Subject: Crawler for inspecting and cleaning round ducts

Hello,

We clean extraction and process ducts under contract. We need a tethered crawler that drives into a duct, films it and blasts the whole wall clean with air or dry ice. We would put about 20 a year into service and maintain them in our own small workshop. This is a premium tool: a crawler stuck in a customer's duct costs us more than a better machine.

The ducts are straight, round sheet steel, 350 to 710 mm inside, both level and upright. One machine must cover that range without changed parts and keep the blast centred. It should travel at 60 mm/s or more and pull 2,400 N in, because long hoses drag badly. Ready for the smallest duct, it may be 700 mm long without its hose and tether, and weigh 45 kg, so that two people can lift it through a hatch.

Blast air comes at 15 bar through a hose with a female G3/4 end, and dry ice is at -78 °C. The jet must get round the wall in 5 s or less, without end. It must also carry other blast heads of up to 0.5 kg. We need a lit view ahead and a view behind.

Our tether ends in a size 6B lever-locked connector (panel holes 70 x 32 mm). It brings 48 V DC, 400 W at most, data, and air at 8 bar, never over 10.

If power or air fails in an upright duct, the crawler must stay where it is. We must then be able to free it from outside and haul it back with 2,400 N on a rope. Dust gets everywhere. Whatever wears on the duct wall must be changed on site within 15 minutes, without opening the body.

Regards,
Operations, duct services

The designer's answer:

**What the duct asks for**

The hard cases are the smallest duct, which leaves 85 mm between a 180 mm body and the wall, and the largest, where the legs have least leverage. Hose drag sets the pull; an upright duct sets the holding force.

**Decisions**

1. **Six tracks.** Three would each have to pull 800 N, with twice the motor torque in the same 85 mm. If one of three crossed an open branch, the other two could not hold the body. Six need 400 N each, and five still surround the axis.

2. **Legs that trail.** Each leg is a parallelogram with 245 mm arms, so its track stays parallel to the duct. The arms run backwards from pivots near the nose. Hose drag then pushes the tracks outward; leading arms would fold under it. Trailing legs also lie beside the body, which keeps the machine short. The price is weak grip in reverse.

3. **One carriage spreads all six.** Separate leg springs would let the weight push the blast line off centre. Instead, six 56 mm links join one sliding carriage to six 70 mm cranks. Its 60 mm stroke swings the arms from 6 to 60 degrees, which covers 348 to 718 mm over the belts' edges. In an oval or dented duct some tracks will carry less.

4. **Air moves the carriage.** A screw drive would need 8.4 kN x 30 mm/s = 250 W and would not yield at a joint. The blast tube occupies the axis, so six cylinders stand round it.
   - Pull at 8 bar: 0.95 x 6 x π/4 x (50² - 12²) mm² x 0.8 N/mm² = 8.4 kN.
   - Each track presses with about 425 N in a 350 duct, 480 N at 550 and 345 N at 710, where 32 mm of lever are left.
   - A 40 mm bore would give only 62 % of this.
   - The bores lie 56 mm apart. Separate 50 mm cylinders with their end caps are too wide for that, so all six are bored in one block with 6 mm between them.

5. **Trapped air is the brake.** A pilot-operated check valve keeps the legs out when supply fails, and spring brakes hold the tracks. Rope pull tightens the legs, so a line on the 10 bar safety valve's ring releases them first.

6. **Steel where the torque passes.** At 10 bar a crank puts up to 136 N m into its shaft, half to each side. The 14 mm squares see 68,000 / (0.208 x 14³) = 120 MPa in torsion. If two legs take the whole pull this becomes 360 MPa, still elastic in quenched and tempered 42CrMo4, which yields in shear at 0.577 x 750 = 433 MPa. The arms are 7075 aluminium, and the main ones are clamped on the squares.

7. **A motor inside each track.** A motor 127 mm long cannot lie across a 55 mm track, so it lies along it. Bevel gears (16:24) and spur gears (17, 21 and 26 teeth) lead to the rear pulley.
   - Pull needs 400 N x 28.65 mm = 11.5 N m.
   - The drive gives 7.1 x 1.5 x 26/17 x 0.93 = 15.1 N m, or 529 N in the belt. That leaves 129 N for drag on the slide strips.
   - A double-sided T10 belt, 50 mm wide, is both track and drive belt.

8. **A blast line that turns without end.** A stainless spindle runs through the body in two 6805 bearings. The 15 bar push it forward with 1.5 x π/4 x 24² = 680 N, which the front bearing passes to the bulkhead. A 60 rpm gear motor turns it through 24:66 teeth, one turn in 2.75 s. PTFE seals suit dry ice, and leakage past the rotary seal leaves by weep holes outside the body's own seal. The nozzle has no brake.

9. **Four wires to a leg.** Each track has its own drive board, so only 48 V and an RS-485 pair cross the moving joints; a motor driven from the body would need ten wires. They leave the hub between two legs, arch to a D-sub socket on the second arm, and go on to an M8 plug. Four 4 mm air hoses stay in the rear of the body.

**Making 20 a year**

- Hub, shell, nose, plates, guide, cylinder block, head and pistons: 6061, turned, then milled or drilled where needed. Separate pivot boxes keep the hub a plain tube.
- Carriage, arms and track brackets: 7075, milled, the carriage after turning.
- Cranks, links, pivot shafts, carriage pins and root pins: 42CrMo4, milled or turned.
- Track spur gears: 16MnCr5, hobbed and case-hardened. The two end gears are cut on their shafts.
- Track side covers: flat 5052 sheet, laser-cut and countersunk.
- Pivot box caps: printed PA12, since their sloping shape needs no mould.
- Shaft bushes: turned acetal. Clear cover: milled polycarbonate. Slide strips: milled PTFE.
- Bought: belts, gear motors, bevel gears, bearings, seals, valves, cameras, rear lamp, winch, connectors and standard screws.

**Assembly and service**

1. Fit nozzle motor, spindle, gears, guide and stays to the front bulkhead.
2. Build cylinders and carriage on the bench and slide them on.
3. Add rear plate with main board, rear camera and lamp, then bearing, inlet and tether connector; lay wires and hoses.
4. Slide on the hub. Swing each crank and link in through its window, pin the link to the carriage, then fit box, shaft and bushes.
5. Fit nose, light, front camera and nozzle, then close the shell.
6. Fit arms, brackets and finished track units.
7. To change a track, spread the legs so that the arms clear the screws, unplug it, undo one thumb screw and one countersunk screw on each side, and lift it outward. Belt tension is set from outside.

**Does it answer the brief?**

- Ducts of 350 to 710 mm: met, 348 to 718 mm.
- Centred blast: met in round ducts by the common carriage.
- 60 mm/s: met, 70 mm/s at 23 rpm.
- Pull of 2,400 N: missed on plain steel below about 600 mm, and by most in the smallest duct. There 400 N per track needs a friction of 0.85; at 0.5 the six pull about 1,350 N. A second row of pistons would lower the need to 400 / (2 x 425 + 44) = 0.45, but costs length, stronger shafts and most of the weight still free below 45 kg, and its air must be turned down in the widest ducts to spare the strips: does the buyer want it, or will 1,350 N do at 350 mm and 2,070 N at 550 mm? At 710 mm hose drag raises the wall force to 345 + 1.59 x 400 = 980 N per track, so 0.41 is enough, but strip friction must stay below 129/980 = 0.13. That, and the thin duct's strength, are to be tested. The strips are PTFE, which usually slides at about 0.1 and so drags with 98 N; polyethylene, at 0.2 or more, would drag with 196 N. The wear of PTFE in dust is to be tested too. In reverse at 710 mm, expect about 580 N at a friction of 0.5.
- 700 mm long: met, about 605 mm folded.
- 45 kg: met at the design mass of 35 kg. A piece-by-piece estimate is nearer 39 kg; the first machine will be weighed.
- Dry ice at 15 bar, G3/4: the interface is met; sealing in the cold is to be tested. The nozzle's O-ring must be a low-temperature silicone, as common grades stiffen at about -60 °C.
- Jet round in 5 s: met, 2.75 s.
- 0.5 kg head: to be tested. It needs 0.5 x 9.81 x 0.14 = 0.69 N m of 1.5, and cold seals and the head holder's own weight take some of the rest.
- Lit view ahead: met, with a camera and twelve LEDs. View behind: met, with a camera and a 1 W lamp beside it, since stray light from the front can't be relied on. Its 100 lm in a 90 degree cone give 100 / 1.84 = 54 lux at 1 m.
- 6B connector, 48 V and air: met if the tether has three air lines, each switched from outside. 400 W: to be tested; the belts take 6 x 529 N x 0.07 m/s = 222 W before losses. The drive boards must hold the total to 400 / 48 = 8.3 A, since the 12 A fuse does not.
- Holding when supply fails: to be tested. Nose down at 710 mm, 64 N per track at 39 kg needs a friction of 0.26, plus the tether's share. At 0.5 only 580 - 383 = 197 N are left for that, so a self-locking winch for 2,400 N comes with each machine. It stands above the duct and keeps the recovery rope taut, also while the legs are released. In ducts entered from below, freeing the machine is missed: once released, it would fall. A way to catch it has to be worked out, and until then it may enter upright ducts only from above.
- Rope pull of 2,400 N: met at the two M10 eye bolts with a long bridle. At 30 degrees to the axis each takes 1,200 / cos 30° = 1,390 N, and DIN 580 allows 1,670 N aslant; 45 degrees would make it 1,700 N. Release is to be tested: at 710 mm the legs can still wedge if belt friction exceeds 0.63. The fold line then needs a reserve air bottle outside, to draw them in before the rope pulls.
- Dust: to be tested. The body, the arms' inner pivots and the track covers are sealed, but the track pivots run in dry bushes without seals and the belts are open.
- Track change in 15 minutes: to be tested; the body stays shut, and a full set leaves 15 / 6 = 2.5 minutes per track.
- Upkeep in a small workshop: not shown. Bushes are pressed in and covers bedded in sealant, so the tools and spares needed have to be listed.
- Cost: not costed.

The model that follows has neither the winch, that catch nor a second row of pistons. Its release waits for the catch and the buyer's answer on the pistons.

design.py (build123d, millimetres) builds the pieces and their assembly, and ends with product, the parts list, where each made piece names the folder of its shop programs. Its other words: bodies: what moves as one, the first standing still; joins: how the copies of a body hold; joints: a tree, each at 0 in the pose drawn; stops: copies that meet at the end of a range; loops: pins that close a linkage; couples: gears, screws, belts and cables; order: each copy with the way it comes from, and how far; show: about six seconds of the product at work; yearly: how many are made in a year; spec: the ratings, loads, sizes and flows of such a product; drives: what moves each axis; tools: tool points with their payload; harnesses: wires and cables with their ends, holds and runs, cut to length. Part 1 of 4:

FILE: design.py
"""Six-track duct inspection and cleaning crawler.

The body's axis runs along y, nozzle first. A station is a distance behind the nose's face.
Body pieces are built along their own z. A leg's frame has x outward, y along the body and z across the leg.
Arms and track units are built along their own x, with -y toward the duct's wall and z across.
"""

from math import acos, asin, atan, atan2, cos, degrees, hypot, pi, radians, sin, sqrt, tan

from build123d import *


# Threads
PITCH = {2.5: 0.45, 3: 0.5, 4: 0.7, 5: 0.8, 6: 1, 8: 1.25, 10: 1.5}
CORE = {2.5: 2.05, 3: 2.5, 4: 3.3, 5: 4.2, 6: 5, 8: 6.8, 10: 8.5}
CLEAR = {2.5: 2.9, 3: 3.4, 4: 4.5, 5: 5.5, 6: 6.6, 10: 10.5}
SINK = 2.24  # ISO 10642 head, in diameters
LEAD = 0.5  # lead-in of seats and pin holes

# Leg linkage
LEG_COUNT = 6
LEG_STEP = 360 / LEG_COUNT
ARM_ANGLE = 48  # from the body's axis
ARM_L = 245
PIVOT_R, PIVOT_Y = 115, 57
SECOND_IN, SECOND_BACK = 19, 59
SECOND_R, SECOND_Y = PIVOT_R - SECOND_IN, PIVOT_Y + SECOND_BACK
CRANK_L, LINK_L, CLEVIS_R = 70, 56, 73  # 32 mm of lever are left in a 710 duct
FOLDED_PIN_Y, STROKE = 113, 60
TRACK_R = PIVOT_R + ARM_L * sin(radians(ARM_ANGLE))
TRACK_Y = PIVOT_Y + ARM_L * cos(radians(ARM_ANGLE))
CRANK_PIN_R = PIVOT_R - CRANK_L * cos(radians(ARM_ANGLE))
CRANK_PIN_Y = PIVOT_Y + CRANK_L * sin(radians(ARM_ANGLE))
CLEVIS_Y = CRANK_PIN_Y + sqrt(LINK_L**2 - (CLEVIS_R - CRANK_PIN_R) ** 2)

# Body
BODY_R, HUB_BORE_R, SHELL_BORE_R = 90, 82, 87
HUB_Y, SHELL_Y, RING_Y, BODY_L = 22, 132, 384, 400
BULKHEAD_Y, BULKHEAD_WEB, BULKHEAD_BOSS, BULKHEAD_L = 38, 8, 24, 29
PLATE_Y, PLATE_T = 203, 12  # cylinder plate
REAR_Y, REAR_T = 379, 14  # rear plate
SPIGOT_L, SPIGOT_PLAY, GROOVE_AT, GROOVE_W, GROOVE_DEEP, CORD = 8, 0.05, 3, 2, 1.15, 1.5  # O-ring spigots
RIM_SCREW_R, RING_SCREW_R, HUB_SCREW_Y = 86, 83, 58
WINDOW_FROM, WINDOW_TO, WINDOW_W = 39, 127, 20  # the cranks' way through the hub
GROMMET_Y, GROMMET_HOLE = 100, 7
STAY_R, STAY_D, STAY_STUD, TOMMY_AT = 68, 9.525, 10, 24  # 3/8 in bar
LUG_R, LUG_W = 60, 20
FRONT_WIRE_HOLES = [(0, -50), (-19, 59)]

# Leg drive
GUIDE_D, GUIDE_BORE, GUIDE_Y, GUIDE_SEAT = 40, 33, 50, 8
GUIDE_L = PLATE_Y + GUIDE_SEAT - GUIDE_Y - 0.3
BUFFER_T, BUFFER_D = 2, 52  # 70 Shore A
SLEEVE_D, SLEEVE_BORE, SLEEVE_FLANGE = 52, 44, 2
FOLDED_SLEEVE_Y = BULKHEAD_Y + BULKHEAD_BOSS + BUFFER_T + SLEEVE_FLANGE
SLEEVE_L = PLATE_Y - BUFFER_T - SLEEVE_FLANGE - STROKE - FOLDED_SLEEVE_Y
FORK_T, FORK_GAP, EYE_R, PIN_D, PIN_AT = 16, 8.4, 7.5, 8, FOLDED_PIN_Y - FOLDED_SLEEVE_Y
STAR_AT, STAR_T, STAR_R, STAR_HUB_R, STAR_ARM, STAR_WEB = PIN_AT - 8, 27, 80, 36, 22, 9.8
CARRIAGE_Y = CLEVIS_Y - PIN_AT
CRANK_BOSS_R, CRANK_SLOT = 15, 18
CRANK_RELIEF_AT, CRANK_RELIEF_R = (14, 61), 7
LINK_T, LINK_NECK = 8, 8

# Six double-acting air cylinders in one block
CYLINDER_R, CYLINDER_D, GASKET_T, HEAD_T, PORT_R, PORT_ANGLES, GALLERY = 56, 50, 0.5, 10, 33, (30, 270), (7, 2)
PISTON_L, PISTON_CORD, GUIDE_RING, OVERTRAVEL = 16, 3, (1.5, 4), 0.5  # the buffers give this much, then the pistons land: 2.3 short of the links' dead centre
BLOCK_Y, BLOCK_L = PLATE_Y + PLATE_T + GASKET_T, PISTON_L + STROKE + 2 * (OVERTRAVEL - GASKET_T)
HEAD_Y = BLOCK_Y + BLOCK_L + GASKET_T
ROD_D, ROD_STUD, ROD_SHOULDER, ROD_HOLE, ROD_BUSH_D, ROD_BUSH_FLANGE = 12, 13, 10, 8.5, 18, (22, 2)
ROD_Y = CARRIAGE_Y + STAR_AT + STAR_T
ROD_L = PLATE_Y + PLATE_T + OVERTRAVEL - FOLDED_SLEEVE_Y - STAR_AT - STAR_T
FRONT_STAY_L, REAR_STAY_L, TIE_ROD_L = PLATE_Y - BULKHEAD_Y - BULKHEAD_L, REAR_Y - HEAD_Y - HEAD_T, 120
SENSOR_R, SENSOR_ANGLE, SENSOR_L = 30, 150, 95
INDEX_R, INDEX_ANGLE, INDEX_T, INDEX_BOLTS = 22, 330, 3, 8.5  # the nozzle's home sensor

# Pivot boxes and arms
BOX_HALF, BOX_FRONT, BOX_REAR, BOX_TOP, BOX_SLOPE, BOX_POCKET_TO = 28, 28, 129, 138, 17, 120
BOX_SCREWS = [(y, t) for y in (37, 82) for t in (-16.5, 16.5)]
BOX_SCREW_SEAT, BOX_DOWEL_Y = 102, 33.5
CAP_T, CAP_RIDGE, CAP_EDGE = 9, 4, 2.5
CAP_SCREWS = [(s, t) for s in (18, 80) for t in (-22, 22)]
SHAFT_SQUARE, SQUARE_CORNERS = 14, 17.5  # DIN 79
SHAFT_D, SHAFT_HEX, HEX_CORNERS, SHAFT_BUSH_D, SHAFT_BUSH_FLANGE = 18, 20, 22.8, 23, (26, 1)
SHAFT_BUSH_PRESS, SHAFT_BUSH_WIDER = 0.06, 0.1  # pressed in, the acetal bush's bore closes by its whole interference
BAR_IN, BAR_OUT, BAR_THIN = 29.1, 43.9, 35.8
BAR_MID = (BAR_IN + BAR_OUT) / 2
MAIN_W, MAIN_TAIL, MAIN_NOSE, MAIN_STEP, CLAMP_AT, SLIT = 22, 18, 11, 173, 12, 1.5
SECOND_W, SECOND_NOSE, SECOND_STEP = 18, 9, 152
BRACE_T, BRACE_FROM, BRACE_TO, BRACE_BAR, BRACE_SCREWS = 7, 32, 82, 18, (39.5, 74.5)
BUSH_OD, ROOT_HOLE, ROOT_SEAT, ROOT_CORD = 10, 8.3, 10.8, 1.2  # an O-ring lies behind each root bush
SOCKET_FROM, SOCKET_TO, HOOD_TO, BOOT_TO, HOOD_W, HOOD_T = 76, 89, 131, 158, 31, 15  # D-sub 9
SOCKET_SCREWS, HOOD_SCREW_AT = [(80, -5), (80, 5)], (120, 0)

# Track units: double-sided T10 belt, DIN 7721
BELT_PITCH, BELT_TEETH, BELT_W, BELT_LAND, BELT_BACK, BELT_TOOTH, BELT_RIB = 10, 74, 50, 0.92, 1, 2.5, 2
PULLEY_TEETH, PULLEY_W = 18, 29.4
PULLEY_PITCH_R = PULLEY_TEETH * BELT_PITCH / (2 * pi)
PULLEY_R, PULLEY_ROOT_R = 55.45 / 2, 25
BELT_R = PULLEY_PITCH_R + BELT_BACK + BELT_RIB
CENTRES = (BELT_TEETH - PULLEY_TEETH) * BELT_PITCH / 2
DRIVE_X = 141
IDLER_X = DRIVE_X - CENTRES
HOUSING_HALF, HOUSING_R, COVER_T, COVER_R = BELT_W / 2 + 0.3, 23.5, 2.28, 27  # the whole belt runs between the covers
TRACK_HALF = HOUSING_HALF + COVER_T
CHEEK, FORK_DEEP = PULLEY_W / 2 + 0.5, 30.5
BAY_FROM, BAY_TO, BAY_W, BAY_FLOOR, BAY_CORNER = -74.5, 74.5, 38, 22.3, 6.5  # motor bay
STRIP_L, STRIP_TONGUE, STRIP_T, STRIP_SEAT, STRIP_SCREWS = 214, (200, 35), 3, 22.2, (-78.5, 71)
SEAM_X, SEAM_GAP, NOTCH_FROM, NOTCH_TO, STRAP_T = -57, 0.3, -12, -37, 1.21
COVER_SCREW_R, COVER_END_ANGLE = 21.3, 45
OUTER_ROW, INNER_ROW = (-115, -88, -66, -48, -12, 24, 60, 96, 127), (-88, -22, 24, 60, 96, 127)
END_X, END_Y = COVER_SCREW_R * cos(radians(COVER_END_ANGLE)), COVER_SCREW_R * sin(radians(COVER_END_ANGLE))
REAR_PAIR = [(DRIVE_X + END_X, s * END_Y) for s in (-1, 1)]
COVER_SCREWS = [*[(x, -COVER_SCREW_R) for x in OUTER_ROW], *[(x, COVER_SCREW_R) for x in INNER_ROW], *[(IDLER_X - END_X, s * END_Y) for s in (-1, 1)],
                (IDLER_X - COVER_SCREW_R, 0), (DRIVE_X + COVER_SCREW_R, 0), (-77.5, 4)]
FRONT_COVER_SCREWS, MAIN_COVER_SCREWS = [[(x, y) for x, y in COVER_SCREWS if side * (x - SEAM_X) > 0] for side in (-1, 1)]
INLET_AT, INLET_ANGLE, INLET_HIGH, INLET_REACH = (97, 6), 160, 27, 16
THUMB_AT, BRACKET_SCREW_AT = (34, -4), (-27, 0)
BRACKET_OUT, BRACKET_W, BRACKET_FRONT = BAR_THIN - 1.2, 22, -38
BRACKET_PIN_AT, BRACKET_PIN_L, BRACKET_GROOVE = (-12, 0), 6, (5.1, 4)
AXLE_D, BEARING_D, BEARING_W, SPACER_T = 12, 24, 6, 2  # 6901 with rubbing seals on both sides
BEARING_SEAT = PULLEY_W / 2 + SPACER_T
BEARING_FIT, BEARING_PLAY = 0.01, 0.02  # the ring that turns is tight, the other loose
TENSION_AT = (-93, 13.5)
YOKE_T, YOKE_FRONT, YOKE_BAR, SLIDE_PLAY = 16, IDLER_X - 8, -109.5, 0.1
WEDGE_FRONT, WEDGE_BACK, WEDGE_TO, WEDGE_L, WEDGE_ANGLE, WEDGE_FLOOR = -99, -83, 18, 21, 10, -19.6  # moves the idler 2.6 in and 1.6 out
MODULE, PINION_TEETH, MIDDLE_TEETH, WHEEL_TEETH, GEAR_W, GEAR_Z, BACKLASH = 1.25, 17, 21, 26, 10, HOUSING_HALF + 0.3, 0.1
GEAR_PIN_D, GEAR_PIN_L, GEAR_PIN_Z, GEAR_BUSH_D = 10, 22, 17, 12
MIDDLE_X = DRIVE_X - MODULE * (MIDDLE_TEETH + WHEEL_TEETH) / 2
PINION_X = MIDDLE_X - MODULE * (MIDDLE_TEETH + PINION_TEETH) / 2
GEAR_COVER_T, GEAR_COVER_W, GEAR_ROOM = 12.7, 40, GEAR_Z + GEAR_W + 0.3 - TRACK_HALF
GEAR_COVER_SCREWS = [*REAR_PAIR, (121, -END_Y), (121, END_Y)]
GEAR_DOWELS = [(99, -14.5), (99, 14.5)]
PULLEY_KEY, BEVEL_KEY, MOTOR_KEY = (4, 28), (4, 10), (3, 18)  # DIN 6885
BEVEL_MODULE, BEVEL_TEETH, BEVEL_TOES, BEVEL_HUB_D = 1.5, (16, 24), (12, 7.5), (14, 20)  # pinion and wheel, toes from the cones' apex
MOTOR_NEEDLES, CROSS_NEEDLES, NEEDLE_PRESS = (14, 20, 12), (12, 16, 10), 0.03  # HK1412 and HK1210, in R6 seats
MOTOR_X, MOTOR_Z, MOTOR_L, MOTOR_D, HEAD_D, HEAD_L, MOTOR_SHAFT, MOTOR_BOLT_R = 54, 4, 127, 30, 36, 55, 8, 14
FLANGE_T, SADDLE_T, MOUNT_W, SADDLE_X, MOUNT_EDGE, MOUNT_SCREW_Y, MOUNT_THREAD, BOARD_Z = 14, 7, BAY_W - 0.1, -27.5, 3.5, 15, 6, -14.6
TRACK_BOARD = (-36, 62, 37)  # from, to, width
MOUNT_SCREWS = [(x + MOUNT_EDGE, s * MOUNT_SCREW_Y) for x in (MOTOR_X, SADDLE_X) for s in (-1, 1)]
DRIVE_SCREWS = MOUNT_SCREWS + [(MOTOR_X + FLANGE_T - MOUNT_EDGE, s * MOUNT_SCREW_Y) for s in (-1, 1)]
AXIS_Z = (TRACK_R + BELT_R) * sin(radians(LEG_STEP)) + BELT_W / 2 * cos(radians(LEG_STEP))

# Front face
BOARD_T = 1.6
LENS_R, LENS_T, LENS_ROOM, LENS_ROOM_DEEP, LENS_GAP = 80.5, 6, (42, 70), 3, 60
LENS_OUTER_R, LENS_INNER_R = 76, 35
LED_R, LED_COUNT, LED_STEP = 55.5, 12, 25
LIGHT_PLUG_R, LIGHT_PLUG_ANGLE, LIGHT_PLUG_HOLE = 64, 245, 13
CAMERA_Z, CAMERA_D, CAMERA_HOLE, CAMERA_L, CAMERA_FLANGE = 63, 22, 23, 22, 34
BEZEL_D, BEZEL_T, BEZEL_SCREW_R = 53, 8, 22
SEAL_RING_D, SEAL_RING_T, SEAL_SCREW_R, SEAL_PILOT = 61, 6, 27, 40
SMALL_HEAD_SEAT = 3  # under the counterbores of bezel and seal ring

# Blast line
NOZZLE_ANGLE, ELBOW_ANGLE, ELBOW_CORNER, ELBOW_R, ELBOW_OUT, ELBOW_D, BORE = 139, 62, 52, 34, 43, 22, 18
ELBOW_STOCK = 22.225  # 7/8 in tube
SPINDLE_Y, SPINDLE_L, SPINDLE_D, SPINDLE_STOCK, SPINDLE_BORE = -12, 429, 25, 28.575, 20
SPINDLE_BEARING_D, SPINDLE_BEARING_W = 37, 7  # 6805
LOCK_RING_L, SOCKET_AT, COLLAR_AT, NOZZLE_AT, NOZZLE_L = 7, 28, 48, 47.5, 108
NOZZLE_D, NOZZLE_ROUND, NOZZLE_BLEND, NOZZLE_TIP, MOUTH, MOUTH_SLANT = 27, 53, 14, (20, 16), (15, 12, 3.5), 35
THROAT_D, CONE_L, FLARE_L = 10.6, 54, 40  # a Laval nozzle: the mouth has 1.9 times the throat's area
SPINDLE_TEETH, NOZZLE_PINION_TEETH, NOZZLE_GEAR_Y, NOZZLE_GEAR_HUB, NOZZLE_GEAR_W = 66, 24, 18, 9, 8  # module 1
NOZZLE_MOTOR_R, NOZZLE_MOTOR_Y, NOZZLE_MOTOR_L, NOZZLE_MOTOR_BOLT_R = (SPINDLE_TEETH + NOZZLE_PINION_TEETH) / 2, 42, 67, 8.5

# Rear face
INLET_THREAD, INLET_D, HOSE_THREAD = 45, 52, 26.44  # G3/4
COUPLING_AT, COUPLING_WINDOW, COUPLING_HOLES = 48.5, (50, 35), (70, 32)  # heavy-duty housing, size 6B
REAR_CAMERA_R, REAR_CAMERA_ANGLE = 52.8, 240
REAR_LAMP_AT = (9.5, -44)  # its leads pass between the attitude sensors
BODY_VENT_AT, BODY_VALVE_AT, SAFETY_VALVE_AT, VALVE_THREAD = (28, -66), (40, -34), (0, -STAY_R), 9.73  # G1/8
EYES = [(-55, 0), (55, 0)]  # for a bridle that takes the recovery rope and the tether's cable grip
EARTH_AT = (-25, -19)
ATTITUDE_SENSORS, ATTITUDE_BOLTS = [(0, -44), (19, -44)], 12
MAIN_BOARD_R, STANDOFF_L, LEG_PLUG_R, LEG_PLUG_ANGLE = 85, 8, 77, -19
MAIN_BOARD_HOLES = [(-38, -50), (38, -50), (38, 50), (-48, 48), (-79, 0), (79, 0)]

LOW = (Align.CENTER, Align.CENTER, Align.MIN)
HIGH = (Align.CENTER, Align.CENTER, Align.MAX)
CUT = Mode.SUBTRACT
FLIP = Rot(180, 0, 0)


def polar(r, angle):
    return r * cos(radians(angle)), r * sin(radians(angle))


def circle_of(r, count, start=0):
    return [polar(r, start + 360 * k / count) for k in range(count)]


RIM_SCREWS = circle_of(RIM_SCREW_R, 12, 15)
LENS_SCREWS = circle_of(LENS_OUTER_R, 12, 90)[1:] + circle_of(LENS_INNER_R, 6)
SEAL_SCREWS = circle_of(SEAL_SCREW_R, 6, 30)
BEZEL_SCREWS = circle_of(BEZEL_SCREW_R, 6)
FRONT_BEZEL_SCREWS = [(x, y + CAMERA_Z) for x, y in BEZEL_SCREWS]
STAYS = circle_of(STAY_R, LEG_COUNT, LEG_STEP / 2)
RING_SCREWS = circle_of(RING_SCREW_R, 6)
REAR_CAMERA_AT = polar(REAR_CAMERA_R, REAR_CAMERA_ANGLE)
LIGHT_PLUG_AT = polar(LIGHT_PLUG_R, LIGHT_PLUG_ANGLE)
SENSOR_AT = polar(SENSOR_R, SENSOR_ANGLE)
POSTS = STAYS[1::3]  # the coupling and the safety valve stand behind these two
REAR_STAYS = [place for place in STAYS if place not in POSTS]
CYLINDERS = circle_of(CYLINDER_R, LEG_COUNT)
BLOCK_SCREWS, BLOCK_DOWELS = circle_of(PORT_R, 3, 90), circle_of(24, 2)
SPREAD_PORTS, FOLD_PORT = [polar(PORT_R, angle) for angle in PORT_ANGLES], CYLINDERS[1]
INDEX_PLACE = Rot(0, 0, INDEX_ANGLE) * Pos(INDEX_R, 0)
INDEX_SCREWS = [INDEX_PLACE * Pos(0, s * INDEX_BOLTS) for s in (-1, 1)]


def on_top(points, z):
    """Places on a face that looks toward +z."""
    return [Pos(x, y, z) for x, y in points]


def beneath(points, z):
    """Places on a face that looks toward -z."""
    return [Pos(x, y, z) * FLIP for x, y in points]


def both_sides(point, z):
    return [*on_top([point], z), *beneath([point], -z)]


def turned_over(points):
    return [(x, -y) for x, y in points]


def half_section(points):
    """A turned piece's section, from (radius, z) corners."""
    return Face(Wire.make_polygon([(r, 0, z) for r, z in points]))


def tube_section(bore, d, length, edge=0.3):
    a, b = bore / 2, d / 2
    return [(a + edge, 0), (b - edge, 0), (b, edge), (b, length - edge), (b - edge, length), (a + edge, length), (a, length - edge), (a, edge)]


def pin_section(d, start, end, edge=0.5):
    return [(0, start), (d / 2 - edge, start), (d / 2, start + edge), (d / 2, end - edge), (d / 2 - edge, end), (0, end)]


def sealed_spigot(bore_r, z):
    """Corners of a spigot with an O-ring groove, from its shoulder at z."""
    r, root, a, b = bore_r - SPIGOT_PLAY, bore_r - GROOVE_DEEP, z + GROOVE_AT, z + GROOVE_AT + GROOVE_W
    return [(r, z), (r, a), (root, a), (root, b), (r, b), (r, z + SPIGOT_L - 1), (r - 0.5, z + SPIGOT_L)]


def sealed_bush(bore, d, length, flange, groove_at, wider=0):
    """Corners of a flanged bush with an O-ring groove in its bore; the flange stands on z = 0."""
    a, b, root, (flange_d, t) = (bore + wider) / 2, d / 2, bore / 2 + 0.85 * CORD, flange
    return [(a + 0.5, -length), (b - 0.4, -length), (b, 1 - length), (b, 0), (flange_d / 2, 0), (flange_d / 2, t), (a + 0.3, t), (a, t - 0.3),
            (a, groove_at + GROOVE_W / 2), (root, groove_at + GROOVE_W / 2), (root, groove_at - GROOVE_W / 2), (a, groove_at - GROOVE_W / 2), (a, 0.5 - length)]


def turned(section):
    with BuildPart() as piece:
        revolve(half_section(section), Axis.Z)
    return piece.part


def seat(d, depth, lead=LEAD):
    """A hole with a lead-in at each current place."""
    Cylinder(d / 2, depth, align=HIGH, mode=CUT)
    Cone(d / 2, d / 2 + lead, lead, align=HIGH, mode=CUT)


def tapped(d, depth):
    """A blind thread at each current place, with the tap drill two pitches deeper."""
    Cylinder(CORE[d] / 2, depth + 2 * PITCH[d], align=HIGH, mode=CUT)
    Cylinder(d / 2, depth, align=HIGH, mode=CUT)


def countersunk(d, depth):
    CounterSinkHole(CLEAR[d] / 2, SINK * d / 2, depth, 90)


def keyed_bore(d, key, count=1):
    """A bore with DIN 6885 keyways, the first toward +x, through all."""
    Hole(d / 2)
    with PolarLocations(0, count):
        Box(keyway_top(d, key), key, 100, align=(Align.MIN, Align.CENTER, Align.CENTER), mode=CUT)


def keyway_top(d, key):
    return d / 2 + 0.4 * key + 0.3


def key_place(d, key, z):
    """The floor of a shaft's keyway, which opens toward +x."""
    return Plane((d / 2 - 0.6 * key[0], 0, z), x_dir=(0, 0, 1), z_dir=(1, 0, 0)).location


def key_outline(key, place=Location()):
    with BuildSketch(place, mode=Mode.PRIVATE) as outline:
        SlotOverall(key[1], key[0])
    return outline.sketch


def gear_outline(module, teeth, z=0):
    """Involute teeth of 20 degrees, the first on +x."""
    pitch_r = module * teeth / 2
    base, tip, root = pitch_r * cos(radians(20)), pitch_r + module, pitch_r - 1.25 * module
    involute = lambda a: tan(a) - a
    half = lambda r: degrees((pi * module / 2 - BACKLASH) / (2 * pitch_r) + involute(radians(20)) - involute(acos(min(base / r, 1))))
    spot = lambda r, tooth, side: Vector(*polar(r, 360 * tooth / teeth + side * half(r)), z)
    foot, edges = max(base, root), []
    for k in range(teeth):
        for side in (-1, 1):
            edges.append(Edge.make_three_point_arc(spot(foot, k, side), spot(pitch_r, k, side), spot(tip, k, side)))
            if root < base:
                edges.append(Edge.make_line(spot(root, k, side), spot(foot, k, side)))
        edges += [Edge.make_line(spot(tip, k, -1), spot(tip, k, 1)), Edge.make_line(spot(root, k, 1), spot(root, k + 1, -1))]
    face = Face(Wire.combine(edges)[0])
    return face if face.normal_at().Z > 0 else -face


# ---------------------------------------------------------------- body

NOSE = [(SEAL_PILOT / 2 + 0.5, 0), (BODY_R - 0.3, 0), (BODY_R, 0.3), (BODY_R, HUB_Y - 0.4), (BODY_R - 0.4, HUB_Y), *sealed_spigot(HUB_BORE_R, HUB_Y),
        (78.5, HUB_Y + SPIGOT_L), (78.5, 12), (72, 12), (72, 6), (SEAL_PILOT / 2, 6), (SEAL_PILOT / 2, 0.5)]


def make_nose():
    with BuildPart() as nose:
        revolve(half_section(NOSE), Axis.Z)
        with Locations(*RIM_SCREWS):
            Hole(CLEAR[3] / 2, HUB_Y)
        with Locations(*beneath(turned_over(LENS_SCREWS), 0)):
            tapped(3, 8)
        with Locations(*turned_over(SEAL_SCREWS + FRONT_BEZEL_SCREWS)):
            with Locations(FLIP):
                tapped(2.5, 7)
        with Locations((0, -CAMERA_Z)):
            Hole(CAMERA_HOLE / 2, 12)
        with Locations(*turned_over([LIGHT_PLUG_AT])):
            Hole(LIGHT_PLUG_HOLE / 2, 6)
    return nose.part


HUB_L, HUB_STOP = SHELL_Y - HUB_Y, BULKHEAD_Y - HUB_Y
HUB = [(HUB_BORE_R + 0.6, 0), (BODY_R - 0.4, 0), (BODY_R, 0.4), (BODY_R, HUB_L), *sealed_spigot(SHELL_BORE_R, HUB_L), (HUB_BORE_R + 0.6, HUB_L + SPIGOT_L),
       (HUB_BORE_R, HUB_L + SPIGOT_L - 1.5), (HUB_BORE_R, HUB_STOP), (HUB_BORE_R - 2, HUB_STOP), (HUB_BORE_R - 2, 10), (HUB_BORE_R, 10), (HUB_BORE_R, 1.5)]


def round_hub(y, t=0, r=BODY_R, turn=0):
    """A place at each leg, looking outward."""
    return [Rot(0, 0, LEG_STEP * k + turn) * Pos(r, t, y) * Rot(0, 90, 0) for k in range(LEG_COUNT)]


HUB_BOX_SCREWS = [place for y, t in BOX_SCREWS for place in round_hub(y - HUB_Y, t)]
HUB_DOWELS = round_hub(BOX_DOWEL_Y - HUB_Y)
HUB_SCREWS, HUB_GROMMETS = [round_hub(y - HUB_Y, turn=LEG_STEP / 2) for y in (HUB_SCREW_Y, GROMMET_Y)]
BULKHEAD_SCREWS = round_hub(HUB_SCREW_Y - BULKHEAD_Y, r=HUB_BORE_R - SPIGOT_PLAY, turn=LEG_STEP / 2)


def make_hub():
    with BuildPart() as hub:
        revolve(half_section(HUB), Axis.Z)
        with BuildSketch(*round_hub((WINDOW_FROM + WINDOW_TO) / 2 - HUB_Y, r=HUB_BORE_R - 1)):
            RectangleRounded(WINDOW_TO - WINDOW_FROM, WINDOW_W, 5)
        extrude(amount=10, mode=CUT)
        with Locations(*HUB_BOX_SCREWS):
            Hole(6 / 2, 13)
        with Locations(*HUB_DOWELS):
            Hole(4.98 / 2, 5)
        with Locations(*HUB_SCREWS):
            CounterSinkHole(CLEAR[5] / 2, SINK * 5 / 2 + 0.2, 10, 90)
        with Locations(*HUB_GROMMETS):
            Hole(GROMMET_HOLE / 2, 10)
        with Locations(*beneath(RIM_SCREWS, 0)):
            tapped(3, 8)
    return hub.part


SHELL_L = RING_Y - SHELL_Y - 0.2
SHELL = [(SHELL_BORE_R + 0.6, 0), (BODY_R, 0), (BODY_R, SHELL_L - 0.5), (BODY_R - 0.5, SHELL_L), (SHELL_BORE_R + 0.3, SHELL_L), (SHELL_BORE_R, SHELL_L - 0.5), (SHELL_BORE_R, 1.5)]


def make_shell():
    with BuildPart() as shell:
        revolve(half_section(SHELL), Axis.Z)
    return shell.part


RING_L, RING_SEAT, RING_LIP_R = BODY_L - RING_Y, REAR_Y + REAR_T - RING_Y, 79.6
REAR_RING = [(SHELL_BORE_R + 0.5, 0), (BODY_R - 0.5, 0), (BODY_R, 0.5), (BODY_R, RING_L - 1.5), (BODY_R - 1.5, RING_L), (RING_LIP_R + 0.4, RING_L),
             (RING_LIP_R, RING_L - 0.4), (RING_LIP_R, RING_SEAT), (SHELL_BORE_R, RING_SEAT), (SHELL_BORE_R, 0.5)]


def make_rear_ring():
    with BuildPart() as ring:
        revolve(half_section(REAR_RING), Axis.Z)
        with Locations(*RING_SCREWS):
            Hole(CLEAR[3] / 2)
    return ring.part


REAR_R = SHELL_BORE_R - SPIGOT_PLAY
REAR_PLATE = [(INLET_THREAD / 2, 0), (REAR_R, 0), (REAR_R, 1.5), (SHELL_BORE_R - GROOVE_DEEP, 1.5), (SHELL_BORE_R - GROOVE_DEEP, 1.5 + GROOVE_W), (REAR_R, 1.5 + GROOVE_W),
              (REAR_R, REAR_T - 1), (REAR_R - 0.8, REAR_T), (INLET_THREAD / 2, REAR_T)]
COUPLING_SCREWS = [(x * COUPLING_HOLES[0] / 2, COUPLING_AT + y * COUPLING_HOLES[1] / 2) for x in (-1, 1) for y in (-1, 1)]
REAR_BEZEL_SCREWS = [(REAR_CAMERA_AT[0] + x, REAR_CAMERA_AT[1] + y) for x, y in BEZEL_SCREWS]
ATTITUDE_SCREWS = [(x, y + s * ATTITUDE_BOLTS) for x, y in ATTITUDE_SENSORS for s in (-1, 1)]


def make_rear_plate():
    with BuildPart() as plate:
        revolve(half_section(REAR_PLATE), Axis.Z)
        with BuildSketch(Pos(0, COUPLING_AT)):
            RectangleRounded(*COUPLING_WINDOW, 5)
        extrude(amount=REAR_T, mode=CUT)
        with Locations(REAR_CAMERA_AT):
            Hole(CAMERA_HOLE / 2)
        with Locations(*on_top(REAR_STAYS, REAR_T)):
            countersunk(5, REAR_T)
        with Locations(*EYES):
            Hole(10 / 2)  # M10
        with Locations(BODY_VALVE_AT):
            Hole(12 / 2)  # M12 x 1.5
        with Locations((*SAFETY_VALVE_AT, REAR_T)):
            Hole(VALVE_THREAD / 2, 6.5)
            Hole(8.8 / 2, 8)
            Hole(5 / 2)  # M5, for the hose from the cylinders
        with Locations((*REAR_LAMP_AT, REAR_T)):
            Hole(8 / 2, 10)  # M8 x 1
            Hole(3 / 2)  # for the lamp's leads
        with Locations(*beneath([EARTH_AT], 0)):
            tapped(4, 9)
        with Locations(*on_top(COUPLING_SCREWS, REAR_T)):
            tapped(4, 9.5)
        with Locations(*on_top(REAR_BEZEL_SCREWS, REAR_T)):
            tapped(2.5, 8)
        with Locations(*on_top(RING_SCREWS, REAR_T), *beneath(turned_over(MAIN_BOARD_HOLES) + ATTITUDE_SCREWS, 0)):
            tapped(3, 6)
        with Locations((*BODY_VENT_AT, REAR_T)):
            tapped(5, 6)
            Hole(CORE[5] / 2)
    return plate.part


BEARING_STOP = GUIDE_Y - SPINDLE_BEARING_W - BULKHEAD_Y
GUIDE_STOP = GUIDE_Y - BULKHEAD_Y
BULKHEAD_R = HUB_BORE_R - SPIGOT_PLAY
BULKHEAD = [(GUIDE_BORE / 2, 0), (BULKHEAD_R - 0.8, 0), (BULKHEAD_R, 0.8), (BULKHEAD_R, BULKHEAD_L), (LUG_R - 5, BULKHEAD_L), (LUG_R - 5, BULKHEAD_BOSS),
            (GUIDE_D / 2 + 0.5, BULKHEAD_BOSS), (GUIDE_D / 2, BULKHEAD_BOSS - 0.5), (GUIDE_D / 2, GUIDE_STOP), (SPINDLE_BEARING_D / 2 + 0.3, GUIDE_STOP),
            (SPINDLE_BEARING_D / 2, GUIDE_STOP - 0.3), (SPINDLE_BEARING_D / 2, BEARING_STOP), (GUIDE_BORE / 2, BEARING_STOP)]
NOZZLE_MOTOR_SCREWS = [(x, NOZZLE_MOTOR_R + y) for x, y in circle_of(NOZZLE_MOTOR_BOLT_R, 3, 90)]


def make_front_bulkhead():
    with BuildPart() as bulkhead:
        revolve(half_section(BULKHEAD), Axis.Z)
        with BuildSketch(Plane.XY.offset(BULKHEAD_WEB)):  # the cranks swing between six lugs
            Circle(BODY_R + 10)
            Circle(SLEEVE_D / 2, mode=CUT)
            with PolarLocations(LUG_R + 15, LEG_COUNT, LEG_STEP / 2):
                RectangleRounded(30, LUG_W, 6, mode=CUT)
        extrude(amount=BULKHEAD_L, mode=CUT)
        with Locations(*on_top(STAYS, BULKHEAD_L)):
            tapped(5, STAY_STUD + 2)
        with Locations(*BULKHEAD_SCREWS):
            tapped(5, 7.5)
        with Locations((0, NOZZLE_MOTOR_R, BULKHEAD_WEB)):
            CounterBoreHole(6, 11.5, BULKHEAD_Y + BULKHEAD_WEB - NOZZLE_MOTOR_Y, BULKHEAD_WEB)
        with Locations(*NOZZLE_MOTOR_SCREWS):
            Hole(CLEAR[2.5] / 2)
        with Locations(*FRONT_WIRE_HOLES):
            Hole(6.5)
    return bulkhead.part


FRONT_STAY = [(0, -STAY_STUD), (1.9, -STAY_STUD), (2.5, 0.6 - STAY_STUD), (2.5, -2), (1.9, -2), (1.9, 0), *pin_section(STAY_D, 0, FRONT_STAY_L, 0.3)[1:]]
REAR_STAY = pin_section(STAY_D, 0, REAR_STAY_L, 0.3)


def stay(section, length, *more_threads):
    with BuildPart() as rod:
        revolve(half_section(section), Axis.Z)
        with Locations((0, 0, length), *more_threads):
            tapped(5, STAY_STUD + 3)
        with Locations(Pos(0, 0, length - TOMMY_AT) * Rot(0, 90, 0)):
            Hole(1.6)  # for a tommy bar
    return rod.part


def make_front_stay():
    return stay(FRONT_STAY, FRONT_STAY_L)


def make_rear_stay():
    return stay(REAR_STAY, REAR_STAY_L, FLIP)


# ---------------------------------------------------------------- air cylinders

PACK_D = 2 * SHELL_BORE_R - 0.6
CYLINDER_PLATE = [(GUIDE_D / 2 + 0.5, 0), *tube_section(GUIDE_BORE, PACK_D, PLATE_T, 1)[1:5], (GUIDE_BORE / 2, PLATE_T), (GUIDE_BORE / 2, GUIDE_SEAT), (GUIDE_D / 2, GUIDE_SEAT), (GUIDE_D / 2, 0.5)]
CYLINDER_BLOCK, CYLINDER_HEAD = [tube_section(GUIDE_BORE, PACK_D, length, 1) for length in (BLOCK_L, HEAD_T)]


def wire_ways():
    with BuildSketch(mode=Mode.PRIVATE) as ways:
        with PolarLocations(85, LEG_COUNT, LEG_STEP / 2):
            RectangleRounded(22, 24, 5)
    return ways.sketch


def make_cylinder_plate():
    with BuildPart() as plate:
        revolve(half_section(CYLINDER_PLATE), Axis.Z)
        extrude(wire_ways(), PLATE_T, mode=CUT)
        with Locations(*on_top(CYLINDERS, PLATE_T)):
            Hole(ROD_BUSH_FLANGE[0] / 2 + 0.5, ROD_BUSH_FLANGE[1])
        with Locations(*on_top(CYLINDERS, PLATE_T - ROD_BUSH_FLANGE[1])):
            seat(ROD_BUSH_D, PLATE_T)
        with Locations(*STAYS):
            Hole(CLEAR[5] / 2)
        with Locations(*beneath(BLOCK_SCREWS, 0)):
            countersunk(5, PLATE_T)
        with Locations(*on_top(BLOCK_DOWELS, PLATE_T)):
            seat(4.02, 6)
        with Locations(SENSOR_AT):
            Hole(8 / 2)  # M8
    return plate.part


BLOCK_HOLES = [(CYLINDERS, CYLINDER_D), (STAYS, CLEAR[5]), (SPREAD_PORTS, 6), ([SENSOR_AT], 10.5)]
WEB_GALLERIES = PolarLocations(CYLINDER_R * cos(radians(LEG_STEP / 2)), LEG_COUNT, LEG_STEP / 2).locations, 12  # join the bores at each end
PORT_GALLERIES = [Rot(0, 0, angle) * Pos(PORT_R, 0) for angle in PORT_ANGLES], 28  # lead the spread air to the rods' side


def make_air_cylinder_block():
    width, depth = GALLERY
    with BuildPart() as block:
        revolve(half_section(CYLINDER_BLOCK), Axis.Z)
        extrude(wire_ways(), BLOCK_L, mode=CUT)
        for places, d in BLOCK_HOLES:
            with Locations(*places):
                Hole(d / 2)
        with Locations(*on_top(CYLINDERS, BLOCK_L), *beneath(CYLINDERS, 0)):
            seat(CYLINDER_D, 1, 0.8)
        for (places, length), z in ((WEB_GALLERIES, 0), (WEB_GALLERIES, BLOCK_L - depth), (PORT_GALLERIES, 0)):
            with Locations(*[Pos(0, 0, z) * place for place in places]):
                Box(width, length, depth, align=LOW, mode=CUT)
        with Locations(*on_top(BLOCK_SCREWS, BLOCK_L), *beneath(BLOCK_SCREWS, 0)):
            tapped(5, 16)
        with Locations(*beneath(BLOCK_DOWELS, 0)):
            seat(3.98, 6)
    return block.part


def make_cylinder_gasket():
    with BuildPart() as gasket:
        with BuildSketch():
            Circle(PACK_D / 2)
            Circle(GUIDE_BORE / 2, mode=CUT)
            add(wire_ways(), mode=CUT)
        extrude(amount=GASKET_T)
        for places, d in (*BLOCK_HOLES, (BLOCK_SCREWS, CLEAR[5]), (BLOCK_DOWELS, 4)):
            with Locations(*places):
                Hole(d / 2 + 0.15)
    return gasket.part


def make_cylinder_head():
    with BuildPart() as head:
        revolve(half_section(CYLINDER_HEAD), Axis.Z)
        extrude(wire_ways(), HEAD_T, mode=CUT)
        for places, d in BLOCK_HOLES[1::2]:
            with Locations(*places):
                Hole(d / 2)
        with Locations(*SPREAD_PORTS, FOLD_PORT):
            Hole(5 / 2)  # M5
        with Locations(*on_top(BLOCK_SCREWS, HEAD_T)):
            countersunk(5, HEAD_T)
        with Locations(*[Pos(0, 0, HEAD_T) * place for place in INDEX_SCREWS]):
            tapped(3, 6)
    return head.part


ROD_SEAL_AT = -2
ROD_BUSH = sealed_bush(ROD_D, ROD_BUSH_D + 0.04, PLATE_T - ROD_BUSH_FLANGE[1], ROD_BUSH_FLANGE, ROD_SEAL_AT)


def make_rod_bush():
    return turned(ROD_BUSH)


PISTON_R, PISTON_BOSS, PISTON_SEAL_AT, GUIDE_RING_AT = CYLINDER_D / 2 - 0.2, 1.5, 5, 8.7
PISTON_GROOVES = [(CYLINDER_D / 2 - 0.87 * PISTON_CORD, PISTON_SEAL_AT - 2, PISTON_SEAL_AT + 2), (CYLINDER_D / 2 - GUIDE_RING[0], GUIDE_RING_AT - 0.1, GUIDE_RING_AT + GUIDE_RING[1] + 0.1)]
PISTON = [(4, 0), (10, 0), (10, PISTON_BOSS), (PISTON_R - 0.3, PISTON_BOSS), (PISTON_R, PISTON_BOSS + 0.3),
          *[corner for r, a, b in PISTON_GROOVES for corner in ((PISTON_R, a), (r, a), (r, b), (PISTON_R, b))],
          (PISTON_R, PISTON_L - PISTON_BOSS - 0.3), (PISTON_R - 0.3, PISTON_L - PISTON_BOSS), (10, PISTON_L - PISTON_BOSS), (10, PISTON_L), (4, PISTON_L)]  # M8


def make_piston():
    return turned(PISTON)


ROD_R, ROD_FLATS = ROD_D / 2 - 0.03, (10, 7)
PISTON_ROD = [(0, 0), (ROD_R - 0.5, 0), (ROD_R, 1.5), (ROD_R, ROD_L), (3.1, ROD_L), (3.1, ROD_L + 2.5), (4, ROD_L + 2.5), (4, ROD_L + ROD_STUD - 0.8), (3.2, ROD_L + ROD_STUD), (0, ROD_L + ROD_STUD)]


def make_piston_rod():  # it floats on a shoulder screw in the carriage
    with BuildPart() as rod:
        revolve(half_section(PISTON_ROD), Axis.Z)
        with Locations(FLIP):
            tapped(6, 13)
        with Locations(*[(side * (ROD_FLATS[0] / 2 + 1), 0) for side in (-1, 1)]):
            Box(2, ROD_D, ROD_FLATS[1], align=LOW, mode=CUT)
    return rod.part


# ---------------------------------------------------------------- leg drive

GUIDE = tube_section(GUIDE_BORE, GUIDE_D - 0.06, GUIDE_L, 0.6)


def make_guide():
    with BuildPart() as guide:
        revolve(half_section(GUIDE), Axis.Z)
    return guide.part


CARRIAGE = [(SLEEVE_BORE / 2 + 0.6, 0), (SLEEVE_D / 2, 0), (SLEEVE_D / 2, STAR_AT), (STAR_R, STAR_AT), (STAR_R, STAR_AT + STAR_T), (SLEEVE_D / 2, STAR_AT + STAR_T),
            (SLEEVE_D / 2, SLEEVE_L), (SLEEVE_BORE / 2 + 0.6, SLEEVE_L), (SLEEVE_BORE / 2, SLEEVE_L - 0.6), (SLEEVE_BORE / 2, 0.6)]


CARRIAGE_PINS = [Rot(0, 0, LEG_STEP * k) * Pos(CLEVIS_R, -STAR_ARM / 2, PIN_AT) * Rot(90, 0, 0) for k in range(LEG_COUNT)]


def make_carriage():
    with BuildSketch() as star:
        Circle(STAR_HUB_R)
        with PolarLocations(STAR_R / 2, LEG_COUNT):
            Rectangle(STAR_R + 4, STAR_ARM)
        fillet([v for v in star.vertices() if Vector(v).length < STAR_HUB_R + 1], 8)
        with Locations((0, NOZZLE_MOTOR_R)):  # passes the nozzle motor
            Circle(11.4, mode=CUT)
    with BuildPart() as carriage:
        revolve(half_section(CARRIAGE), Axis.Z)
        with BuildSketch(Plane.XY.offset(STAR_AT)):
            Circle(BODY_R)
            add(star.sketch, mode=CUT)
        extrude(amount=STAR_T, mode=CUT)
        with BuildSketch(Plane.XY.offset(STAR_AT)):  # forks for the links, and room for the rods' screws
            with PolarLocations(CYLINDER_R, LEG_COUNT):
                Circle(7)
                Rectangle(STAR_R, FORK_GAP, align=(Align.MIN, Align.CENTER))
        extrude(amount=STAR_T - STAR_WEB, mode=CUT)
        with Locations(*CYLINDERS):
            Hole(ROD_HOLE / 2)
        with Locations(*CARRIAGE_PINS):
            seat(PIN_D, STAR_ARM)
        with Locations((*SENSOR_AT, STAR_AT + STAR_T)):
            tapped(4, 11)
    return carriage.part


PIN_CLIP_Z = -STAR_ARM - 0.2
CARRIAGE_PIN = [*pin_section(PIN_D - 0.03, PIN_CLIP_Z - 2.5, 0, 0.6)[:3], (PIN_D / 2 - 0.015, PIN_CLIP_Z - 0.8), (3, PIN_CLIP_Z - 0.8), (3, PIN_CLIP_Z), (PIN_D / 2 - 0.015, PIN_CLIP_Z),
                (PIN_D / 2 - 0.015, 0), (5.5, 0), (5.5, 2), (0, 2)]  # DIN 6799 groove


def make_carriage_pin():
    return turned(CARRIAGE_PIN)


def make_buffer():
    with BuildPart() as buffer:
        with BuildSketch():
            Circle(BUFFER_D / 2)
            Circle(GUIDE_D / 2, mode=CUT)
        extrude(amount=BUFFER_T)
    return buffer.part


def make_link():  # its neck lies inward, clear of the hub's bore
    with BuildPart() as link:
        with BuildSketch() as outline:
            with Locations((0, 0), (LINK_L, 0)):
                Circle(EYE_R)
            with Locations((0, EYE_R)):
                Rectangle(LINK_L, LINK_NECK, align=(Align.MIN, Align.MAX))
            fillet([v for v in outline.vertices() if abs(v.Y - EYE_R + LINK_NECK) < 0.01], 7)
        extrude(amount=LINK_T / 2, both=True)
        chamfer(link.edges().group_by(Axis.Z)[0] + link.edges().group_by(Axis.Z)[-1], LEAD)
        with Locations(*on_top([(0, 0), (LINK_L, 0)], LINK_T / 2)):
            seat(BUSH_OD, LINK_T)
    return link.part


def make_crank():
    lean = degrees(asin((CRANK_BOSS_R - EYE_R) / CRANK_L))
    (x0, y0), (x1, y1) = polar(CRANK_BOSS_R, lean), polar(EYE_R, lean)
    with BuildPart() as crank:
        with BuildSketch():
            with BuildLine():
                ThreePointArc((-x0, y0), (0, -CRANK_BOSS_R), (x0, y0))
                Line((x0, y0), (x1, CRANK_L + y1))
                ThreePointArc((x1, CRANK_L + y1), (0, CRANK_L + EYE_R), (-x1, CRANK_L + y1))
                Line((-x1, CRANK_L + y1), (-x0, y0))
            make_face()
            with Locations(CRANK_RELIEF_AT):  # clear of the root pin when the legs are wide open
                Circle(CRANK_RELIEF_R, mode=CUT)
        extrude(amount=FORK_T / 2, both=True)
        with BuildSketch(Plane.YZ):
            with Locations((CRANK_L, 0)):
                SlotOverall(2 * CRANK_SLOT, FORK_GAP)
        extrude(amount=CRANK_BOSS_R, both=True, mode=CUT)
        with BuildSketch():
            RegularPolygon(SHAFT_HEX / 2, 6, major_radius=False)
        extrude(amount=FORK_T, both=True, mode=CUT)
        with Locations((0, CRANK_L, FORK_T / 2)):
            seat(PIN_D - 0.02, FORK_T)
    return crank.part


JOURNAL_R = SHAFT_D / 2 - 0.03
SHAFT_END = [(HEX_CORNERS / 2, FORK_T / 2 - 0.5), (SHAFT_HEX / 2 - 0.4, FORK_T / 2), (JOURNAL_R, FORK_T / 2), (JOURNAL_R, BAR_IN - 0.8), (SQUARE_CORNERS / 2, BAR_IN),
             (SQUARE_CORNERS / 2, BAR_OUT - 0.8), (SQUARE_CORNERS / 2 - 0.8, BAR_OUT), (0, BAR_OUT)]
PIVOT_SHAFT = [(r, -z) for r, z in reversed(SHAFT_END)] + SHAFT_END


def make_pivot_shaft():  # stays elastic if two legs take the whole pull
    with BuildPart() as shaft:
        revolve(half_section(PIVOT_SHAFT), Axis.Z)
        with BuildSketch():  # hexagon for the crank
            Circle(HEX_CORNERS)
            RegularPolygon(SHAFT_HEX / 2 - 0.015, 6, major_radius=False, mode=CUT)
        extrude(amount=FORK_T / 2, both=True, mode=CUT)
        with BuildSketch(*both_sides((0, 0), BAR_IN)):  # squares for the main bars
            Circle(SHAFT_D)
            Rectangle(SHAFT_SQUARE - 0.03, SHAFT_SQUARE - 0.03, 45, mode=CUT)
        extrude(amount=BAR_OUT, mode=CUT)
    return shaft.part


SHAFT_SEAL_AT = -3
SHAFT_BUSH = sealed_bush(SHAFT_D, SHAFT_BUSH_D + SHAFT_BUSH_PRESS, BOX_HALF - FORK_T / 2 - 0.2, SHAFT_BUSH_FLANGE, SHAFT_SEAL_AT, SHAFT_BUSH_WIDER)


def make_shaft_bush():
    return turned(SHAFT_BUSH)


# ---------------------------------------------------------------- legs

ROOF = Plane((BOX_TOP, BOX_FRONT, 0), x_dir=(*polar(1, 90 + BOX_SLOPE), 0), z_dir=(*polar(1, BOX_SLOPE), 0)).location
ROOF_DROP = (BOX_REAR - BOX_FRONT) * tan(radians(BOX_SLOPE))
CAP_RISE = CAP_T / cos(radians(BOX_SLOPE))


def make_pivot_box():
    with BuildPart() as box:
        with BuildSketch():
            Polygon((HUB_BORE_R, BOX_FRONT), (BOX_TOP, BOX_FRONT), (BOX_TOP - ROOF_DROP, BOX_REAR), (HUB_BORE_R, BOX_REAR), align=None)
        extrude(amount=BOX_HALF, both=True)
        Cylinder(BODY_R, BODY_L, rotation=(90, 0, 90), mode=CUT)  # saddle on the hub
        with BuildSketch(Plane.YZ):  # the crank's room
            with Locations(((WINDOW_FROM + BOX_POCKET_TO) / 2, 0)):
                RectangleRounded(BOX_POCKET_TO - WINDOW_FROM, WINDOW_W, 5)
        extrude(amount=BOX_TOP, mode=CUT)
        with Locations(*both_sides((PIVOT_R, PIVOT_Y), BOX_HALF)):
            seat(SHAFT_BUSH_D, BOX_HALF)
        with Locations(*both_sides((SECOND_R, SECOND_Y), BOX_HALF)):
            seat(BUSH_OD, ROOT_SEAT)
            Hole(ROOT_HOLE / 2)
        with Locations(Pos(BODY_R, BOX_DOWEL_Y) * Rot(0, -90, 0)):
            Hole(5.1 / 2, 6)
        with Locations(*[Pos(BOX_TOP, y, t) * Rot(0, 90, 0) for y, t in BOX_SCREWS]):
            CounterBoreHole(CLEAR[6] / 2, 5.5, BOX_TOP - BOX_SCREW_SEAT, BOX_TOP - HUB_BORE_R)
        with Locations(*[ROOF * Pos(s, t) for s, t in CAP_SCREWS]):
            tapped(3, 8)
    return box.part


def make_box_cap():
    top = BOX_TOP + CAP_RISE
    with BuildPart() as cap:
        with BuildSketch():
            Polygon((BOX_TOP, BOX_FRONT), (top, BOX_FRONT), (top - ROOF_DROP, BOX_REAR), (BOX_TOP - ROOF_DROP, BOX_REAR), align=None)
        extrude(amount=BOX_HALF, both=True)
        with BuildSketch(Plane.XZ):  # the front corners follow the smallest duct
            Polygon((BODY_R, -BOX_HALF), (BOX_TOP + CAP_EDGE, -BOX_HALF), (top, -CAP_RIDGE), (top, CAP_RIDGE), (BOX_TOP + CAP_EDGE, BOX_HALF), (BODY_R, BOX_HALF), align=None)
        extrude(amount=-BODY_L, mode=Mode.INTERSECT)
        with Locations((PIVOT_R, PIVOT_Y)):  # over the crank
            Cylinder(CRANK_BOSS_R + 1, WINDOW_W, mode=CUT)
        with Locations(*[ROOF * Pos(s, t, CAP_T) for s, t in CAP_SCREWS]):
            CounterBoreHole(CLEAR[3] / 2 + 0.1, 3.3, CAP_T - 4, CAP_T + 1)
    return cap.part


def thinned_end(step):
    """What a bar gives up on its inner side, to clear the track's bracket."""
    with BuildSketch(Plane.XZ, mode=Mode.PRIVATE) as relief:
        with Locations((step, BAR_THIN)):
            Rectangle(ARM_L, BAR_THIN, align=(Align.MIN, Align.MAX))
    return relief.sketch


BAR_TOP = Pos(0, -MAIN_W / 2, 0) * Rot(90, 0, 0)  # the main bars' outer edge; its y runs across the leg
CLAMP_SEAT = 4.5

def square_hole():
    """For the pivot shaft, with one corner on the slit."""
    with BuildSketch(mode=Mode.PRIVATE) as hole:
        Rectangle(SHAFT_SQUARE, SHAFT_SQUARE, 45)
        Rectangle(SQUARE_CORNERS + 0.1, SQUARE_CORNERS + 0.1, mode=Mode.INTERSECT)
    return hole.sketch


def make_main_bar():
    with BuildPart() as bar:
        with BuildSketch(Plane.XY.offset(BAR_IN)) as outline:
            with Locations((-MAIN_TAIL, 0)):
                Rectangle(MAIN_TAIL + ARM_L + MAIN_NOSE, MAIN_W, align=(Align.MIN, Align.CENTER))
            chamfer(outline.vertices().group_by(Axis.X)[-1], 3)
            chamfer(outline.vertices().group_by(Axis.X)[0].sort_by(Axis.Y)[-1], 2)
        extrude(amount=BAR_OUT - BAR_IN)
        extrude(thinned_end(MAIN_STEP), MAIN_W, both=True, mode=CUT)
        extrude(square_hole(), BAR_OUT, mode=CUT)
        with Locations((0, 0, BAR_MID)):
            Box(MAIN_TAIL, SLIT, BAR_OUT, align=(Align.MAX, Align.CENTER, Align.CENTER), mode=CUT)
        with Locations(*beneath([(ARM_L, 0)], BAR_THIN)):
            seat(BUSH_OD, BAR_OUT)
        with Locations(BAR_TOP * Pos(-CLAMP_AT, BAR_MID)):
            CounterBoreHole(CLEAR[5] / 2, 4.75, CLAMP_SEAT, MAIN_W / 2)
            Hole(5 / 2, MAIN_W)
        with Locations(*[BAR_TOP * Pos(s, BAR_MID) for s in BRACE_SCREWS]):
            tapped(5, 15)
    return bar.part


def make_main_bar_mirrored():
    with BuildPart() as bar:
        add(mirror(make_main_bar(), Plane.XY, mode=Mode.PRIVATE))
    return bar.part


def make_second_bar():
    with BuildPart() as bar:
        with BuildSketch(Plane.XY.offset(BAR_IN)) as outline:
            Rectangle(ARM_L + SECOND_NOSE, SECOND_W, align=(Align.MIN, Align.CENTER))
            chamfer(outline.vertices().group_by(Axis.X)[-1], 4)
            Circle(SECOND_W / 2)
        extrude(amount=BAR_OUT - BAR_IN)
        extrude(thinned_end(SECOND_STEP), SECOND_W, both=True, mode=CUT)
        with Locations((0, 0, BAR_OUT)):
            CounterSinkHole(PIN_D / 2, PIN_D / 2 + 0.5, counter_sink_angle=90)
        with Locations(*beneath([(ARM_L, 0)], BAR_THIN)):
            seat(BUSH_OD, BAR_OUT)
    return bar.part


ROOT_SET_SCREW = Pos(-SECOND_W / 2, 0, BAR_MID) * Rot(0, -90, 0)


def make_socket_bar():
    with BuildPart() as bar:
        add(make_second_bar())
        with Locations(*on_top(SOCKET_SCREWS, BAR_OUT)):
            tapped(3, 8)
        with Locations(*beneath([HOOD_SCREW_AT], BAR_IN)):  # locks the plug in its socket
            countersunk(3, BAR_OUT)
        with Locations(ROOT_SET_SCREW):
            Hole(3 / 2, SECOND_W / 2)  # M3 set screw on the root pin
    return bar.part


PIN_SEAT_R, PIN_RUN_R, PIN_HEAD_R, PIN_HEAD_L = PIN_D / 2 + 0.02, PIN_D / 2 - 0.01, 6.5, 5.5
ROOT_PIN = [(0, -2 * BAR_OUT), (PIN_RUN_R - 0.6, -2 * BAR_OUT), (PIN_RUN_R, 0.6 - 2 * BAR_OUT), (PIN_RUN_R, -14.5), (PIN_SEAT_R, -14), (PIN_SEAT_R, 0), (PIN_HEAD_R, 0),
            (PIN_HEAD_R, PIN_HEAD_L - 0.6), (PIN_HEAD_R - 0.6, PIN_HEAD_L), (0, PIN_HEAD_L)]
TIP_SHOULDER, TIP_SCREW_L = 9.5, 16  # as ISO 7379, but with a short neck and thread for the thin bracket
TIP_SCREW = [(0, -TIP_SCREW_L), (2.4, -TIP_SCREW_L), (3, 0.6 - TIP_SCREW_L), (3, -TIP_SHOULDER - 1), (2.3, -TIP_SHOULDER - 1), (2.3, -TIP_SHOULDER), (PIN_RUN_R, -TIP_SHOULDER),
             (PIN_RUN_R, 0), *ROOT_PIN[-4:]]


def headed_pin(section):
    with BuildPart() as pin:
        revolve(half_section(section), Axis.Z)
        with Locations((0, 0, PIN_HEAD_L)):
            Hole(2, 4)
        with BuildSketch(Plane.XY.offset(PIN_HEAD_L)):
            RegularPolygon(2, 6, major_radius=False)
        extrude(amount=-3, mode=CUT)
    return pin.part


def make_root_pin():
    return headed_pin(ROOT_PIN)


def make_tip_pivot_screw():
    return headed_pin(TIP_SCREW)


def make_brace():
    length = BRACE_TO - BRACE_FROM
    middle = BRACE_FROM + length / 2
    with BuildPart() as brace:
        with BuildSketch() as outline:
            with Locations((middle, 0)):
                Rectangle(length, 2 * BAR_OUT)
                with GridLocations(length + BRACE_BAR, 0, 2, 1):
                    RectangleRounded(length, 2 * BAR_IN, 5, mode=CUT)
            fillet([v for v in outline.vertices() if abs(v.X - middle) > length / 2 - 0.1], 2)
        extrude(amount=BRACE_T)
        with Locations(*[(s, side * BAR_MID, BRACE_T) for s in BRACE_SCREWS for side in (-1, 1)]):
            CounterBoreHole(CLEAR[5] / 2, 4.75, CLAMP_SEAT)
    return brace.part


TRACK_PIVOTS = [(0, 0), (SECOND_BACK, SECOND_IN)]


def make_track_bracket():
    half, (x, y) = BRACKET_W / 2, TRACK_PIVOTS[1]
    with BuildPart() as bracket:
        with BuildSketch(Plane.XY.offset(TRACK_HALF)) as outline:
            Polygon((BRACKET_FRONT, -half), (x - 14, -half), (x + 9, y - 6), (x + 9, y + 9), (x - 8, y + 9), (x - 24, half), (BRACKET_FRONT + 20, half), (BRACKET_FRONT, 5), align=None)
            fillet(outline.vertices(), 5)
        extrude(amount=BRACKET_OUT - TRACK_HALF)
        with Locations(*TRACK_PIVOTS):
            Hole(6 / 2)  # M6
        with Locations(THUMB_AT):
            Hole(CLEAR[5] / 2)
        with BuildSketch(Pos(*BRACKET_PIN_AT, TRACK_HALF)):  # open outward, so that the track unit lifts out
            with Locations((0, -half)):
                SlotCenterToCenter(BRACKET_W, BRACKET_GROOVE[0], 90)
        extrude(amount=BRACKET_GROOVE[1], mode=CUT)
        with Locations((*BRACKET_SCREW_AT, BRACKET_OUT)):
            countersunk(5, BRACKET_OUT)
    return bracket.part


def make_track_bracket_mirrored():
    with BuildPart() as bracket:
        add(mirror(make_track_bracket(), Plane.XY, mode=Mode.PRIVATE))
    return bracket.part


# ---------------------------------------------------------------- track units

TRACK_MID = (DRIVE_X + IDLER_X) / 2
STRIP_PLACES = [Rot(90 * s, 0, 0) * Pos(0, 0, STRIP_SEAT) for s in (-1, 1)]
GEARS = [(PINION_X, PINION_TEETH), (MIDDLE_X, MIDDLE_TEETH), (DRIVE_X, WHEEL_TEETH)]
BEVEL_TOE_Z = MOTOR_Z - BEVEL_TOES[1]
BEVEL_FLOOR, BEVEL_ROOM_R, TOE_FLOOR = BEVEL_TOE_Z + SPACER_T + 0.1, 19.6, 15.5
CROSS_SEAT, NEEDLE_SEAT = HOUSING_HALF - BEARING_W - 0.2, BEVEL_FLOOR + 1
NEEDLE_MOUTH = CROSS_SEAT - 2
GUARD_T, GUARD_Z, GUARD_TO = 1.21, BOARD_Z - BOARD_T, 108
TENSION_SEAT = 5 - TRACK_HALF
STRAP = [(SEAM_X - 5, -HOUSING_R), (SEAM_X + 5, -HOUSING_R), (SEAM_X + 5, NOTCH_FROM - 2), (NOTCH_TO + 4, 17), (NOTCH_TO + 4, HOUSING_R), (SEAM_X - 5, HOUSING_R)]


def room(start, end, width, corner, y=0):
    """A rounded rectangle between two stations of the track unit."""
    with BuildSketch(Pos((start + end) / 2, y), mode=Mode.PRIVATE) as outline:
        RectangleRounded(end - start, width, corner)
    return outline.sketch
